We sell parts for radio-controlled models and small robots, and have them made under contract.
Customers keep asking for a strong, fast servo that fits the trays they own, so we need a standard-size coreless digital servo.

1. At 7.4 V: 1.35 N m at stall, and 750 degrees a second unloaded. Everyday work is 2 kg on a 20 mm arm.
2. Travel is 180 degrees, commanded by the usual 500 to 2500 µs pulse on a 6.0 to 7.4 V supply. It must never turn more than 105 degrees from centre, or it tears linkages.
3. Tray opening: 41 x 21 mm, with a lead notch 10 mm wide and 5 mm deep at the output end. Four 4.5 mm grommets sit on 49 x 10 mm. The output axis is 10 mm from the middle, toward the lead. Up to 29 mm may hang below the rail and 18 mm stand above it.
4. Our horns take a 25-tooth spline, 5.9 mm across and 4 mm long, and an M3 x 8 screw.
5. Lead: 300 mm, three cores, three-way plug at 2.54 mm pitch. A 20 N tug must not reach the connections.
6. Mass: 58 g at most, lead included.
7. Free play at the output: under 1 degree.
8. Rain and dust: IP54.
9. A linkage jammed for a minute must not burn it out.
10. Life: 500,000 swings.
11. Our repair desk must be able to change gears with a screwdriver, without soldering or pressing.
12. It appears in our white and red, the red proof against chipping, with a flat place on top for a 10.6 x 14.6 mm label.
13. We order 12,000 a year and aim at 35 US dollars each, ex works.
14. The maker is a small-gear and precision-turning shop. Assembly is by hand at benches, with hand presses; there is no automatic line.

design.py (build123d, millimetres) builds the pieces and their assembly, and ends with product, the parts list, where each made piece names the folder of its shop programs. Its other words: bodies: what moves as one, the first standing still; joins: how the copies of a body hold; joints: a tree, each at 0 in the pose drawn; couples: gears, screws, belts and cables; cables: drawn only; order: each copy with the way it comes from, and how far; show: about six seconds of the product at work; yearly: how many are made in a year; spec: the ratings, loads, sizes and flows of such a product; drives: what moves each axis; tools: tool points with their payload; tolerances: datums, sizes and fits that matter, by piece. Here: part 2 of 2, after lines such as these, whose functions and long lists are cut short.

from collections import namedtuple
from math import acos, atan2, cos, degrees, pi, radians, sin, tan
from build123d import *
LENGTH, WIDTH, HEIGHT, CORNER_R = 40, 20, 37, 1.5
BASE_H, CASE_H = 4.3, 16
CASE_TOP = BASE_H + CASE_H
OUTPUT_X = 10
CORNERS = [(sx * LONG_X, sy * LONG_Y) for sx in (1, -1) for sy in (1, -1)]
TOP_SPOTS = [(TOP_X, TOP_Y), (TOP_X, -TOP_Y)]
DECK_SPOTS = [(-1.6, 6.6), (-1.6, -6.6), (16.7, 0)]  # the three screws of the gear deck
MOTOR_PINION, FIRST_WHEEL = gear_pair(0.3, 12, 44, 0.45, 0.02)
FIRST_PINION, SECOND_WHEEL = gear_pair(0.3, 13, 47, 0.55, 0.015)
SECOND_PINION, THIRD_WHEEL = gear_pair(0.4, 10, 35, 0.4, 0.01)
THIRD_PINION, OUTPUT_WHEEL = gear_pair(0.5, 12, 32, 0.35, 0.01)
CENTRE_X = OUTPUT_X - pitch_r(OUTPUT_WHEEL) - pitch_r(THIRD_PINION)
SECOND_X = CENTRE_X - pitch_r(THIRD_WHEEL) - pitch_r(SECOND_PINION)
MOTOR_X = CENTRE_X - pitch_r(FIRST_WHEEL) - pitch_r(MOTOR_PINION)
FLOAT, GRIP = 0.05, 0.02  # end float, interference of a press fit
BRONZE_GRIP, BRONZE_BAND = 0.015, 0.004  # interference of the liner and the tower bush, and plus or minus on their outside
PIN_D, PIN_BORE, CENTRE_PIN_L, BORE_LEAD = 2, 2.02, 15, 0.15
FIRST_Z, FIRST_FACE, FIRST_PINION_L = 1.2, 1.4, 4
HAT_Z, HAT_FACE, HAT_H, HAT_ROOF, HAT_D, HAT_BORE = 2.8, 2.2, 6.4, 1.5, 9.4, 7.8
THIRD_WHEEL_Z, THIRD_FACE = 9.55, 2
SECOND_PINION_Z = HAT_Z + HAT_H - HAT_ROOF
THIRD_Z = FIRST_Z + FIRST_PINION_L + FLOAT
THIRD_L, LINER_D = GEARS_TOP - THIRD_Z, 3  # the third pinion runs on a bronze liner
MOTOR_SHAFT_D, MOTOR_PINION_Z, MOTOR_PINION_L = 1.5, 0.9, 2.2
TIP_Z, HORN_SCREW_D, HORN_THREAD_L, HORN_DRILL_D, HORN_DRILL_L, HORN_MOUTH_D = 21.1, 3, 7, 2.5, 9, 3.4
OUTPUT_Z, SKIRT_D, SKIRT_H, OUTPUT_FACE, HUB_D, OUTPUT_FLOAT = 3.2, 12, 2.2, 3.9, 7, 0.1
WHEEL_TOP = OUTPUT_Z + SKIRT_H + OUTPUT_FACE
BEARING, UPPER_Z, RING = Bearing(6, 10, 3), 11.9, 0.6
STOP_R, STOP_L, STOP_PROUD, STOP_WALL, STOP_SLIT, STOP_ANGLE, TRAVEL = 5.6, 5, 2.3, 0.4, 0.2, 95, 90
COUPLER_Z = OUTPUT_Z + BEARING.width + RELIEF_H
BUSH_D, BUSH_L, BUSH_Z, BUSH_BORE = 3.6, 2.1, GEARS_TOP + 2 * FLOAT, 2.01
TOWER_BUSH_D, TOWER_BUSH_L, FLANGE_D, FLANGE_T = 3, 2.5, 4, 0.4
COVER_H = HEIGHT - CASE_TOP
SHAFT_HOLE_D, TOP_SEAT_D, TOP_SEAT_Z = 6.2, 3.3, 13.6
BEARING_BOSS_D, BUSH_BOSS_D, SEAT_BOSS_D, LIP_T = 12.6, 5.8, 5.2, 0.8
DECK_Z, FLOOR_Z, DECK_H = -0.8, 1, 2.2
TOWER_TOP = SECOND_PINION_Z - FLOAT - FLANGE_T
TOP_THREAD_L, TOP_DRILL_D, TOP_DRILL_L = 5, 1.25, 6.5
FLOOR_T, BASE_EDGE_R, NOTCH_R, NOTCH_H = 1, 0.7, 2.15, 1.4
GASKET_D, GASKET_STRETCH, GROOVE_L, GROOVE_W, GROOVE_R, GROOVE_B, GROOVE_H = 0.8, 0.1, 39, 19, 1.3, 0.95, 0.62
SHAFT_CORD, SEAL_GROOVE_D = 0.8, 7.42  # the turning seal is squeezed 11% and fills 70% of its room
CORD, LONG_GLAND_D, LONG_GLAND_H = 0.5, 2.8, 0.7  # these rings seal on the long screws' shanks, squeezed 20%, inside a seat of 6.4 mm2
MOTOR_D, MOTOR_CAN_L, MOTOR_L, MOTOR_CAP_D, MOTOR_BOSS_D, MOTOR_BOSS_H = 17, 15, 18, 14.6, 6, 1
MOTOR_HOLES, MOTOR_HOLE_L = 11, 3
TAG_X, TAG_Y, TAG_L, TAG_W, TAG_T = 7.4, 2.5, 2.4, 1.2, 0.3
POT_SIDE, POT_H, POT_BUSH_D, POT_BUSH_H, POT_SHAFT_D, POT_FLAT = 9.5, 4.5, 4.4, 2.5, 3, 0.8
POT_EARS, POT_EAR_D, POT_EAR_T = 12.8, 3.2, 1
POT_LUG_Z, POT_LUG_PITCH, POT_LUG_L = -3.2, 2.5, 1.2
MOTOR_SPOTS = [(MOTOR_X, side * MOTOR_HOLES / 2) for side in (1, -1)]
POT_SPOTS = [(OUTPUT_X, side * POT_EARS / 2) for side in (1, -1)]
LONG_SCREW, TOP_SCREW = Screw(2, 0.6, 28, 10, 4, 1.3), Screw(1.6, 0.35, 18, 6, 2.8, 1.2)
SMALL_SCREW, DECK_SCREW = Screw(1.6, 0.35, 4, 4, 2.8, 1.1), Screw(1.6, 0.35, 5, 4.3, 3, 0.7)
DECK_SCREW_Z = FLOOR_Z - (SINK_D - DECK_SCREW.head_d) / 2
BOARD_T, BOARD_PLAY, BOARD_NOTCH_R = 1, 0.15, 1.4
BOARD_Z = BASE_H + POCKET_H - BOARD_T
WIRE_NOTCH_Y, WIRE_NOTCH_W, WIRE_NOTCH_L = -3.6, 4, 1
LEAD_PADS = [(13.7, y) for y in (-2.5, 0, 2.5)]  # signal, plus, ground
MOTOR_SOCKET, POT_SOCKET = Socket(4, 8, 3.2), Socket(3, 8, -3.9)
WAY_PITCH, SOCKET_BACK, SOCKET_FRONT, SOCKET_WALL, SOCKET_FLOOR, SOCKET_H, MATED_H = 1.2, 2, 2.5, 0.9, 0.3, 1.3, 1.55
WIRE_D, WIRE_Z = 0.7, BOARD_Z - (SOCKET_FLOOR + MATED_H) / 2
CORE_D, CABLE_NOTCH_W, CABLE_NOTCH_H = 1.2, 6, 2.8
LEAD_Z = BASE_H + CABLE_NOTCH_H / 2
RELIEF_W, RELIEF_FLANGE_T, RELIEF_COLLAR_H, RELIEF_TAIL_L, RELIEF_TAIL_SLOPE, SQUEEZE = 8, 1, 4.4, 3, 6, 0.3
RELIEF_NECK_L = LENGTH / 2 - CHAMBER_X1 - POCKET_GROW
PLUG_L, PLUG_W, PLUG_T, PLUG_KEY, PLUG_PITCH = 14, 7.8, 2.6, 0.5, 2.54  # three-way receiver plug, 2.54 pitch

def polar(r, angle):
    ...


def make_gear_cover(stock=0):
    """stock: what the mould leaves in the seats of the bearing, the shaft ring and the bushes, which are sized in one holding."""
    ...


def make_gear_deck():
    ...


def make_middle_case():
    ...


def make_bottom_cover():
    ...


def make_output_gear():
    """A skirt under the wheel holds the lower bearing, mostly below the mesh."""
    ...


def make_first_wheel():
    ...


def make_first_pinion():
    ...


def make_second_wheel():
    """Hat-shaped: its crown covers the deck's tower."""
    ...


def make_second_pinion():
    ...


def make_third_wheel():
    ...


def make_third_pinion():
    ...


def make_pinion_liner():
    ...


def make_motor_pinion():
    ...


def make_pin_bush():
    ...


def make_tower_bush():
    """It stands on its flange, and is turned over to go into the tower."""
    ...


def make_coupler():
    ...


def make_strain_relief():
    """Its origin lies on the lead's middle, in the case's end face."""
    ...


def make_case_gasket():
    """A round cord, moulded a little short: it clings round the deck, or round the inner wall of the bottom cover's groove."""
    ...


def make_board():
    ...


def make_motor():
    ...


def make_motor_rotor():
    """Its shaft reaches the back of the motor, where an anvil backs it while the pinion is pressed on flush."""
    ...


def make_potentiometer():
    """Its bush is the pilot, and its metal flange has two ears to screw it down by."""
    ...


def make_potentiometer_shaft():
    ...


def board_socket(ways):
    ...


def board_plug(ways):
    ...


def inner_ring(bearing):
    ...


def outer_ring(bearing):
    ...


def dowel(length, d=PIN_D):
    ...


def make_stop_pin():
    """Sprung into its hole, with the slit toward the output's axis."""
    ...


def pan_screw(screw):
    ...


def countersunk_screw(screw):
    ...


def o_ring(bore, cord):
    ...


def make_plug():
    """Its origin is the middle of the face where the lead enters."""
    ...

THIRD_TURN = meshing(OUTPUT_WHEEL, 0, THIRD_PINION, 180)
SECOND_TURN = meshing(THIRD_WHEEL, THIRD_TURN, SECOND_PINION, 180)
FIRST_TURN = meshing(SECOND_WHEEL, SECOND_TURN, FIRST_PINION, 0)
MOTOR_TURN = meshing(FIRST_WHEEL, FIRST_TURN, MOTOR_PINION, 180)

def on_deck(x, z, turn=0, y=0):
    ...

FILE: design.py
LEAD_RUN = [(30, 0, 4.8, 5, 3), (38.5, 0.6, 3.4, 55, 5), (47.5, 2.2, 3.4, 80, 12), (57, 5.4, 3.8, 95, 25), (68, 12, 4.2, 145, 38)]  # x, y, z, twist, heading
HANK_X, HANK_Y, HANK_R, HANK_STEPS, HANK_RISE = 88, 11, 13.5, 21, 0.16  # in eighths of a turn
WIRE_BEND, WIRE_DROP_X, WIRE_SLACK_Z = 2.2, 0.2, 7.1
PLUG_AT = (HANK_X - HANK_R + 2, HANK_Y - HANK_R, PLUG_T / 2)


def lead_core(k):
    """The way of one core, from its hole in the board to the plug; k is -1, 0 or 1."""
    pad_x, pad_y = LEAD_PADS[k + 1]
    way = [([pad_x, pad_y, BOARD_Z], [0, 0, -1]), ([LENGTH / 2 - RELIEF_NECK_L - RELIEF_FLANGE_T, k * CORE_D, LEAD_Z], [1, 0, 0]),
           ([LENGTH / 2 + RELIEF_FLANGE_T + RELIEF_TAIL_L, k * CORE_D, LEAD_Z], [1, 0, 0])]
    for x, y, z, twist, heading in LEAD_RUN:
        across, up = polar(k * CORE_D, radians(twist))
        way.append(([x, y + across, z - up], [*polar(1, radians(heading)), 0]))
    for left in range(HANK_STEPS, -1, -1):
        angle = left * pi / 4 - pi / 2
        x, y = polar(HANK_R - k * CORE_D, angle)
        way.append(([HANK_X + x, HANK_Y + y, CORE_D / 2 + left * HANK_RISE], [sin(angle), -cos(angle), 0]))
    way.append(([PLUG_AT[0], PLUG_AT[1] + k * PLUG_PITCH, PLUG_AT[2]], [-1, 0, 0]))
    return [["case", *point] for point in way]


def into_plug(socket, k):
    return [socket.x - SOCKET_FRONT, socket.y + (k - (socket.ways - 1) / 2) * WAY_PITCH, WIRE_Z], [1, 0, 0]


def motor_wire(k):
    """Two wires go from each tag, to two contacts of the plug."""
    y = (TAG_Y if k > 1 else -TAG_Y) + (k % 2 - 0.5) * WIRE_D
    tag = [MOTOR_X + TAG_X + TAG_L / 2, y, CASE_TOP + DECK_Z - MOTOR_L + TAG_T / 2]
    end, heading = into_plug(MOTOR_SOCKET, k)
    way = [(tag, [1, 0, 0]), ([(a + b) / 2 for a, b in zip(tag, end)], [0, end[1] - y, end[2] - tag[2]]), (end, heading)]
    return [["case", *point] for point in way]


def pot_wire(k):
    """It passes the board in a notch, and turns back to its plug in a slack loop."""
    lug = [OUTPUT_X - POT_SIDE / 2 - POT_LUG_L, (k - 1) * POT_LUG_PITCH, CASE_TOP + DECK_Z + POT_LUG_Z]
    y = WIRE_NOTCH_Y + (k - 1) * WAY_PITCH
    way = [(lug, [-1, 0, 0]), ([WIRE_DROP_X, y, BOARD_Z + BOARD_T], [0, 0, -1]), ([WIRE_DROP_X, y, WIRE_SLACK_Z + WIRE_BEND], [0, 0, -1]),
           ([WIRE_DROP_X + WIRE_BEND, y, WIRE_SLACK_Z], [1, 0, 0]), into_plug(POT_SOCKET, k)]
    return [["case", *point] for point in way]


if __name__ == "__main__":
    bush, gasket, long_ring = make_pin_bush(), make_case_gasket(), o_ring(LONG_SCREW.d, CORD)
    long_screw, top_screw, small_screw = pan_screw(LONG_SCREW), pan_screw(TOP_SCREW), pan_screw(SMALL_SCREW)
    deck_screw, inner, outer = countersunk_screw(DECK_SCREW), inner_ring(BEARING), outer_ring(BEARING)
    turned_over = Rotation(180, 0, 0)
    assembly = Compound(children=[
        Location((0, 0, BASE_H)) * make_middle_case(),  # Middle case-1
        on_deck(0, 0) * make_gear_cover(),  # Gear cover-1
        Location((0, 0, 0)) * make_bottom_cover(),  # Bottom cover-1
        on_deck(0, 0) * make_gear_deck(),  # Gear deck-1
        on_deck(OUTPUT_X, OUTPUT_Z) * make_output_gear(),  # Output gear-1
        on_deck(CENTRE_X, THIRD_Z, THIRD_TURN) * make_third_pinion(),  # Third pinion-1
        on_deck(CENTRE_X, THIRD_Z) * make_pinion_liner(),  # Pinion liner-1
        on_deck(CENTRE_X, THIRD_WHEEL_Z, THIRD_TURN) * make_third_wheel(),  # Third wheel-1
        on_deck(SECOND_X, SECOND_PINION_Z, SECOND_TURN) * make_second_pinion(),  # Second pinion-1
        on_deck(SECOND_X, HAT_Z, SECOND_TURN) * make_second_wheel(),  # Second wheel-1
        on_deck(CENTRE_X, FIRST_Z, FIRST_TURN) * make_first_pinion(),  # First pinion-1
        on_deck(CENTRE_X, FIRST_Z, FIRST_TURN) * make_first_wheel(),  # First wheel-1
        on_deck(MOTOR_X, MOTOR_PINION_Z, MOTOR_TURN) * make_motor_pinion(),  # Motor pinion-1
        on_deck(MOTOR_X, DECK_Z) * make_motor(),  # Motor-1
        on_deck(MOTOR_X, DECK_Z) * make_motor_rotor(),  # Motor rotor-1
        on_deck(OUTPUT_X, DECK_Z) * make_potentiometer(),  # Potentiometer-1
        on_deck(OUTPUT_X, DECK_Z) * make_potentiometer_shaft(),  # Potentiometer shaft-1
        on_deck(OUTPUT_X, COUPLER_Z) * make_coupler(),  # Coupler-1
        on_deck(OUTPUT_X, UPPER_Z) * inner,  # Upper bearing inner-1
        on_deck(OUTPUT_X, UPPER_Z) * outer,  # Upper bearing outer-1
        on_deck(OUTPUT_X, OUTPUT_Z) * inner,  # Lower bearing inner-1
        on_deck(OUTPUT_X, OUTPUT_Z) * outer,  # Lower bearing outer-1
        on_deck(CENTRE_X, DECK_Z) * dowel(CENTRE_PIN_L, PIN_D + GRIP / 4),  # Centre pin-1
        on_deck(OUTPUT_X + STOP_R, WHEEL_TOP + STOP_PROUD - STOP_L) * make_stop_pin(),  # Stop pin-1
        *[on_deck(x, BUSH_Z) * bush for x in (CENTRE_X, SECOND_X)],  # Pin bush
        on_deck(SECOND_X, TOWER_TOP + FLANGE_T) * turned_over * make_tower_bush(),  # Tower bush-1
        on_deck(OUTPUT_X, COVER_H - LIP_T - SHAFT_CORD / 2) * o_ring(BEARING.bore, SHAFT_CORD),  # Shaft ring-1
        *[Location((0, 0, z)) * gasket for z in (CASE_TOP + GROOVE_H / 2, BASE_H - GROOVE_H / 2)],  # Case gasket
        *[Location((x, y, NOTCH_H + LONG_GLAND_H - CORD / 2)) * long_ring for x, y in CORNERS],  # Long screw ring
        *[Location((x, y, NOTCH_H)) * turned_over * long_screw for x, y in CORNERS],  # Long screw
        *[on_deck(x, TOP_SEAT_Z, turn, y) * top_screw for (x, y), turn in zip(TOP_SPOTS, (55, 10))],  # Top screw
        *[on_deck(x, DECK_SCREW_Z, 0, y) * deck_screw for x, y in DECK_SPOTS],  # Deck screw
        *[on_deck(x, FLOOR_Z, 0, y) * small_screw for x, y in MOTOR_SPOTS],  # Motor screw
        *[on_deck(x, DECK_Z - POT_EAR_T, 0, y) * turned_over * small_screw for x, y in POT_SPOTS],  # Potentiometer screw
        Location((0, 0, BOARD_Z)) * make_board(),  # Board-1
        Location((MOTOR_SOCKET.x, MOTOR_SOCKET.y, BOARD_Z)) * board_socket(MOTOR_SOCKET.ways),  # Motor socket-1
        Location((MOTOR_SOCKET.x, MOTOR_SOCKET.y, BOARD_Z)) * board_plug(MOTOR_SOCKET.ways),  # Motor plug-1
        Location((POT_SOCKET.x, POT_SOCKET.y, BOARD_Z)) * board_socket(POT_SOCKET.ways),  # Potentiometer socket-1
        Location((POT_SOCKET.x, POT_SOCKET.y, BOARD_Z)) * board_plug(POT_SOCKET.ways),  # Potentiometer plug-1
        Location((LENGTH / 2, 0, LEAD_Z)) * make_strain_relief(),  # Strain relief-1
        Location(PLUG_AT, 180) * make_plug(),  # Plug-1
    ])


def made(name, material, finish, **more):
    return {name: {"folder": name.lower().replace(" ", "_"), "material": material, "finish": finish, **more}}


def bought(name, sold_as, finish, material, **more):
    return {name: {"bought": sold_as, "finish": finish, "material": material, **more}}


def shank(screw, forming=False):
    return [{"male": True, "d": screw.d, "pitch": -screw.pitch if forming else screw.pitch, "from": [0, 0, screw.thread - screw.length], "to": [0, 0, -screw.length]}]


def tapped(d, pitch, spots, top, depth):
    return [{"male": False, "d": d, "pitch": pitch, "from": [x, y, top], "to": [x, y, top - depth]} for x, y in spots]


def pressed_bronze(seat_d, z):
    return {"features": [{"at": [(seat_d + BRONZE_GRIP) / 2, 0, z], "size": [-BRONZE_BAND, BRONZE_BAND]}]}


def hinge(name, x, z, **more):
    return {"name": name, "type": "hinge", "on": "case", "moves": name, "at": [x, 0, CASE_TOP + z], "axis": [0, 0, 1], **more}


def copies(name, count):
    return [f"{name}-{k + 1}" for k in range(count)]


def from_above(*names, travel=20):
    return {"put": list(names), "from": [0, 0, 1], "travel": travel}


def from_below(*names, travel=20):
    return {"put": list(names), "from": [0, 0, -1], "travel": travel}


NYLON, WHITE = "PA6-GF30", "#f2f3f5 plastic"
TITANIUM, TEMPERED, CASE_STEEL = "titanium grade 2", "alloy steel 42CrMo4", "case-hardening steel 16MnCr5"
GREY, DARK_STEEL = "#4a4d50 titanium", "#4a4d50 blackened steel"
BRONZE, BRASS, DECK_ALLOY = "phosphor bronze", "brass C360", "aluminium A380"
MOTOR_NAME = "coreless DC motor 17 x 18, 7.4 V, 17000 rpm, 1.74 ohm, 4.1 mN m per A, 1.5 mm h6 through shaft"
POT_NAME = "servo potentiometer 5 kohm, 270 deg, 1,000,000 cycles, with two-hole flange"
BEARING_NAME = "ball bearing MR106ZZ 6x10x3"
SMALL_SCREW_NAME = "small pan head screw M1.6x4, cross recess, with locking patch"

# The train gives 44/12 x 47/13 x 35/10 x 32/12 = 124 to 1: driving it, the motor runs at 15,700 rpm, 760 deg/s. Its play at the output is 0.6 deg.
# Motor and bridge, 1.94 ohm, draw 3.8 A at stall: 15.6 mN m, which at 70% is 1.35 N m. The teeth then bear, in MPa:
#   stage 4, case-hardened to 58 HRC: root 300, flank 1370; stage 3, likewise: root 340, flank 1570; they take 860 and 2400
#   stage 2, hard-drawn bronze on tempered steel: root 120, flank 680; the bronze yields at 400 and 720
#   stage 1, brass on titanium: root 60, flank 440; the titanium yields at 275 and 490
product = {
    "name": "Coreless digital servo, standard size",
    "yearly": 12000,
    "pieces": {
        **made("Gear cover", NYLON, WHITE),
        **made("Gear deck", DECK_ALLOY, "aluminium", threads=tapped(SMALL_SCREW.d, SMALL_SCREW.pitch, POT_SPOTS, DECK_H, DECK_H - DECK_Z)),
        **made("Middle case", "aluminium 6063-T6", "#a5142b anodised aluminium",
               threads=tapped(TOP_SCREW.d, TOP_SCREW.pitch, TOP_SPOTS + DECK_SPOTS, CASE_H + DECK_Z, TOP_THREAD_L)),
        **made("Bottom cover", NYLON, WHITE),
        **made("Output gear", CASE_STEEL, DARK_STEEL),
        **made("Third pinion", CASE_STEEL, "steel"),
        **made("Third wheel", CASE_STEEL, "steel"),
        **made("Second pinion", CASE_STEEL, "steel"),
        **made("Second wheel", TEMPERED, "steel"),
        **made("First pinion", BRONZE, "bronze"),
        **made("First wheel", TITANIUM, GREY),
        **made("Motor pinion", BRASS, "brass"),
        **made("Pinion liner", BRONZE, "bronze"),
        **made("Tower bush", BRONZE, "bronze"),
        **made("Pin bush", BRASS, "brass"),
        **made("Coupler", "acetal (POM)", "white plastic"),
        **made("Strain relief", "rubber NBR", "black rubber"),
        **made("Case gasket", "rubber NBR", "black rubber"),
        **made("Board", "FR4", "green plastic"),
        **bought("Motor", MOTOR_NAME, "nickel", "steel", grams=18,
                 threads=tapped(SMALL_SCREW.d, SMALL_SCREW.pitch, [(0, y) for _, y in MOTOR_SPOTS], 0, MOTOR_HOLE_L)),
        **bought("Motor rotor", MOTOR_NAME, "steel", "steel", grams=0.3),
        **bought("Potentiometer", POT_NAME, "black plastic", "plastic", grams=1.1),
        **bought("Potentiometer shaft", POT_NAME, "steel", "steel", grams=0.6),
        **bought("Upper bearing inner", BEARING_NAME, "steel", "bearing steel 100Cr6", grams=0.3),
        **bought("Upper bearing outer", BEARING_NAME, "steel", "bearing steel 100Cr6", grams=0.5),
        **bought("Lower bearing inner", BEARING_NAME, "steel", "bearing steel 100Cr6", grams=0.3),
        **bought("Lower bearing outer", BEARING_NAME, "steel", "bearing steel 100Cr6", grams=0.5),
        **bought("Centre pin", "hardened dowel pin 2 m6 x 15", "steel", "bearing steel 100Cr6"),
        **bought("Stop pin", "slotted spring pin ISO 8752 2x5", "steel", "spring steel"),
        **bought("Shaft ring", "O-ring 6x0.8 NBR", "black rubber", "rubber NBR"),
        **bought("Long screw ring", "O-ring 2x0.5 NBR", "black rubber", "rubber NBR"),
        **bought("Long screw", "thread-forming pan head screw 2x28, cross recess, part threaded", "nickel", "steel", threads=shank(LONG_SCREW, True)),
        **bought("Top screw", "small pan head screw M1.6x18, cross recess, part threaded, with sealant under the head", "nickel", "steel",
                 threads=shank(TOP_SCREW)),
        **bought("Deck screw", "small countersunk screw M1.6x5, cross recess, with locking patch", "nickel", "steel", threads=shank(DECK_SCREW)),
        **bought("Motor screw", SMALL_SCREW_NAME, "nickel", "steel", threads=shank(SMALL_SCREW)),
        **bought("Potentiometer screw", SMALL_SCREW_NAME, "nickel", "steel", threads=shank(SMALL_SCREW)),
        **bought("Motor socket", "Pico-EZmate socket 78171-0004, four-way, 2 A a contact", "black plastic", "plastic"),
        **bought("Motor plug", "Pico-EZmate plug 78172-0004, four-way, crimped on the motor's wires", "white plastic", "plastic"),
        **bought("Potentiometer socket", "Pico-EZmate socket 78171-0003, three-way", "black plastic", "plastic"),
        **bought("Potentiometer plug", "Pico-EZmate plug 78172-0003, three-way, crimped on the potentiometer's wires", "white plastic", "plastic"),
        **bought("Plug", "DC power and signal plug 7.4 V, three-way, 2.54 pitch, crimped on its 300 mm supply lead", "black plastic", "plastic", grams=0.6),
    },
    "bodies": {
        "case": ["Middle case-1"],
        "output": ["Output gear-1", "Stop pin-1", "Coupler-1", "Potentiometer shaft-1", "Upper bearing inner-1", "Lower bearing outer-1"],
        "third gear": ["Third pinion-1", "Pinion liner-1", "Third wheel-1"],
        "second gear": ["Second pinion-1", "Second wheel-1"],
        "first gear": ["First pinion-1", "First wheel-1"],
        "rotor": ["Motor rotor-1", "Motor pinion-1"],
    },
    "joins": [
        *[[f"{stage} pinion-1", f"{stage} wheel-1", "press"] for stage in ("First", "Second", "Third")],
        ["Pinion liner-1", "Third pinion-1", "press"],
        ["Motor rotor-1", "Motor pinion-1", "press"],
        ["Potentiometer shaft-1", "Coupler-1", "press"],  # by the two ribs on the flat; the round side is size on size
        *[[name, "Output gear-1", "press"] for name in ("Stop pin-1", "Coupler-1", "Lower bearing outer-1")],
        *[[name, "Gear deck-1", "press"] for name in ("Centre pin-1", "Tower bush-1")],
        *[[name, "Gear cover-1", "press"] for name in copies("Pin bush", 2)],
        *[[f"{unit} socket-1", "Board-1", "solder"] for unit in ("Motor", "Potentiometer")],
        *[[f"{unit} plug-1", f"{unit} socket-1", "press"] for unit in ("Motor", "Potentiometer")],
    ],
    "tolerances": {"Pinion liner": pressed_bronze(LINER_D, THIRD_L / 2), "Tower bush": pressed_bronze(TOWER_BUSH_D, FLANGE_T + TOWER_BUSH_L / 2)},
    "joints": [
        hinge("output", OUTPUT_X, UPPER_Z, range=[-TRAVEL, TRAVEL]),
        hinge("third gear", CENTRE_X, THIRD_WHEEL_Z),
        hinge("second gear", SECOND_X, SECOND_PINION_Z + HAT_ROOF),
        hinge("first gear", CENTRE_X, FIRST_Z + FIRST_FACE),
        hinge("rotor", MOTOR_X, DECK_Z),
    ],
    "couples": [
        {"follows": "third gear", "drive": "output", "ratio": -OUTPUT_WHEEL.teeth / THIRD_PINION.teeth, "between": ["Third pinion-1", "Output gear-1"]},
        {"follows": "second gear", "drive": "third gear", "ratio": -THIRD_WHEEL.teeth / SECOND_PINION.teeth, "between": ["Second pinion-1", "Third wheel-1"]},
        {"follows": "first gear", "drive": "second gear", "ratio": -SECOND_WHEEL.teeth / FIRST_PINION.teeth, "between": ["First pinion-1", "Second wheel-1"]},
        {"follows": "rotor", "drive": "first gear", "ratio": -FIRST_WHEEL.teeth / MOTOR_PINION.teeth, "between": ["Motor pinion-1", "First wheel-1"]},
    ],
    "drives": [{"joint": "output", "by": ["Motor-1", "Motor rotor-1"], "rated": 0.4, "peak": 1.35, "speed": 750, "brake": False}],
    "tools": [{"on": "Output gear-1", "at": [OUTPUT_X, 0, CASE_TOP + TIP_Z], "payload_kg": 2}],
    # Supply: 6.0 to 7.4 V from the receiver, 3.8 A at stall, by the red and brown cores to J1; the orange core brings the pulse.
    # Logic: 3.3 V, 5 mA, from the regulator U2 to the controller U1, the current amplifier U4, the potentiometer and the thermistor.
    # Motor: the bridge Q1 to Q4, 5 A, with its gate driver U3 and the shunt R1, which U4 reads; four wires from the socket J2, 1.9 A a contact.
    # U1 cuts the drive to a fifth after 2 s above 2 A, or while the thermistor R4 beside the case's wall is above 70 C.
    # Potentiometer: three wires from the socket J3, its wiper to U1's converter. There is no brake, stop button or fan.
    "cables": [
        *[{"d": CORE_D, "finish": f"{colour} plastic", "through": lead_core(k)} for k, colour in ((-1, "#f47a20"), (0, "#d0232b"), (1, "#5a2a1c"))],
        *[{"d": WIRE_D, "finish": f"{colour} plastic", "through": motor_wire(k)} for k, colour in enumerate(("black", "black", "red", "red"))],
        *[{"d": WIRE_D, "finish": f"{colour} plastic", "through": pot_wire(k)} for k, colour in enumerate(("red", "white", "black"))],
    ],
    "order": [
        {"group": "motor", "steps": [{"put": ["Motor-1", "Motor rotor-1"]}, from_above("Motor pinion-1")]},
        # The bores of the first gear, the third gear and the tower bush are burnished to size with a ball after pressing.
        {"group": "first gear", "steps": [{"put": ["First wheel-1"]}, from_above("First pinion-1")]},
        {"group": "second gear", "steps": [{"put": ["Second wheel-1"]}, from_above("Second pinion-1")]},
        {"group": "third gear", "steps": [{"put": ["Third pinion-1"]}, from_above("Third wheel-1"), from_below("Pinion liner-1")]},
        {"group": "output", "steps": [{"put": ["Output gear-1"]}, from_above("Stop pin-1"), from_below("Coupler-1"),
                                      from_below("Lower bearing inner-1", "Lower bearing outer-1")]},  # pressed by its outer ring
        {"group": "cover", "steps": [{"put": ["Gear cover-1"]}, from_below(*copies("Pin bush", 2))]},
        {"group": "deck", "steps": [{"put": ["Gear deck-1"]}, from_above("Centre pin-1", "Tower bush-1"), from_below("@motor"),
                                    from_above(*copies("Motor screw", 2)), from_below("Potentiometer-1", "Potentiometer shaft-1"),
                                    from_below(*copies("Potentiometer screw", 2))]},
        {"group": "board", "steps": [{"put": ["Board-1"]}, from_below("Motor socket-1", "Potentiometer socket-1")]},
        {"group": "base", "steps": [{"put": ["Bottom cover-1"]}, from_above("Case gasket-2"), from_below(*copies("Long screw ring", 4))]},
        {"put": ["Middle case-1"]},
        from_above("@deck", travel=25),
        from_above(*copies("Deck screw", 3)),
        from_above("Case gasket-1"),
        from_above("@first gear"),  # pins and teeth are greased
        from_above("@second gear"),
        from_above("@output"),  # the potentiometer's flat stands in view and is first turned to +x; the gear drops on with its stop pin that way
        from_above("@third gear"),
        from_above("Upper bearing inner-1", "Upper bearing outer-1"),
        from_above("Shaft ring-1"),  # greased; its free bore of 6 clears the spline
        from_above("@cover", travel=25),
        from_above(*copies("Top screw", 2), travel=25),  # 0.04 N m: 125 N, 32 MPa under the head
        # The servo is turned over. The lead has been drawn through its strain relief and soldered to the board on the bench.
        from_below("@board", "Strain relief-1", "Plug-1"),
        from_below("Motor plug-1", "Potentiometer plug-1"),
        from_below("@base"),
        from_below(*copies("Long screw", 4), travel=35),  # 150 N, 23 MPa under the head
    ],
    "show": [{"move": {"output": TRAVEL}, "seconds": 1.2}, {"move": {"output": -TRAVEL}, "seconds": 2},
             {"move": {"output": TRAVEL / 2}, "seconds": 1.6}, {"move": {"output": 0}, "seconds": 1.2}],
    "spec": {"grams": 58, "volts": 7.4, "loads": [{"joint": "output", "newton_metres": 1.35}]},
}
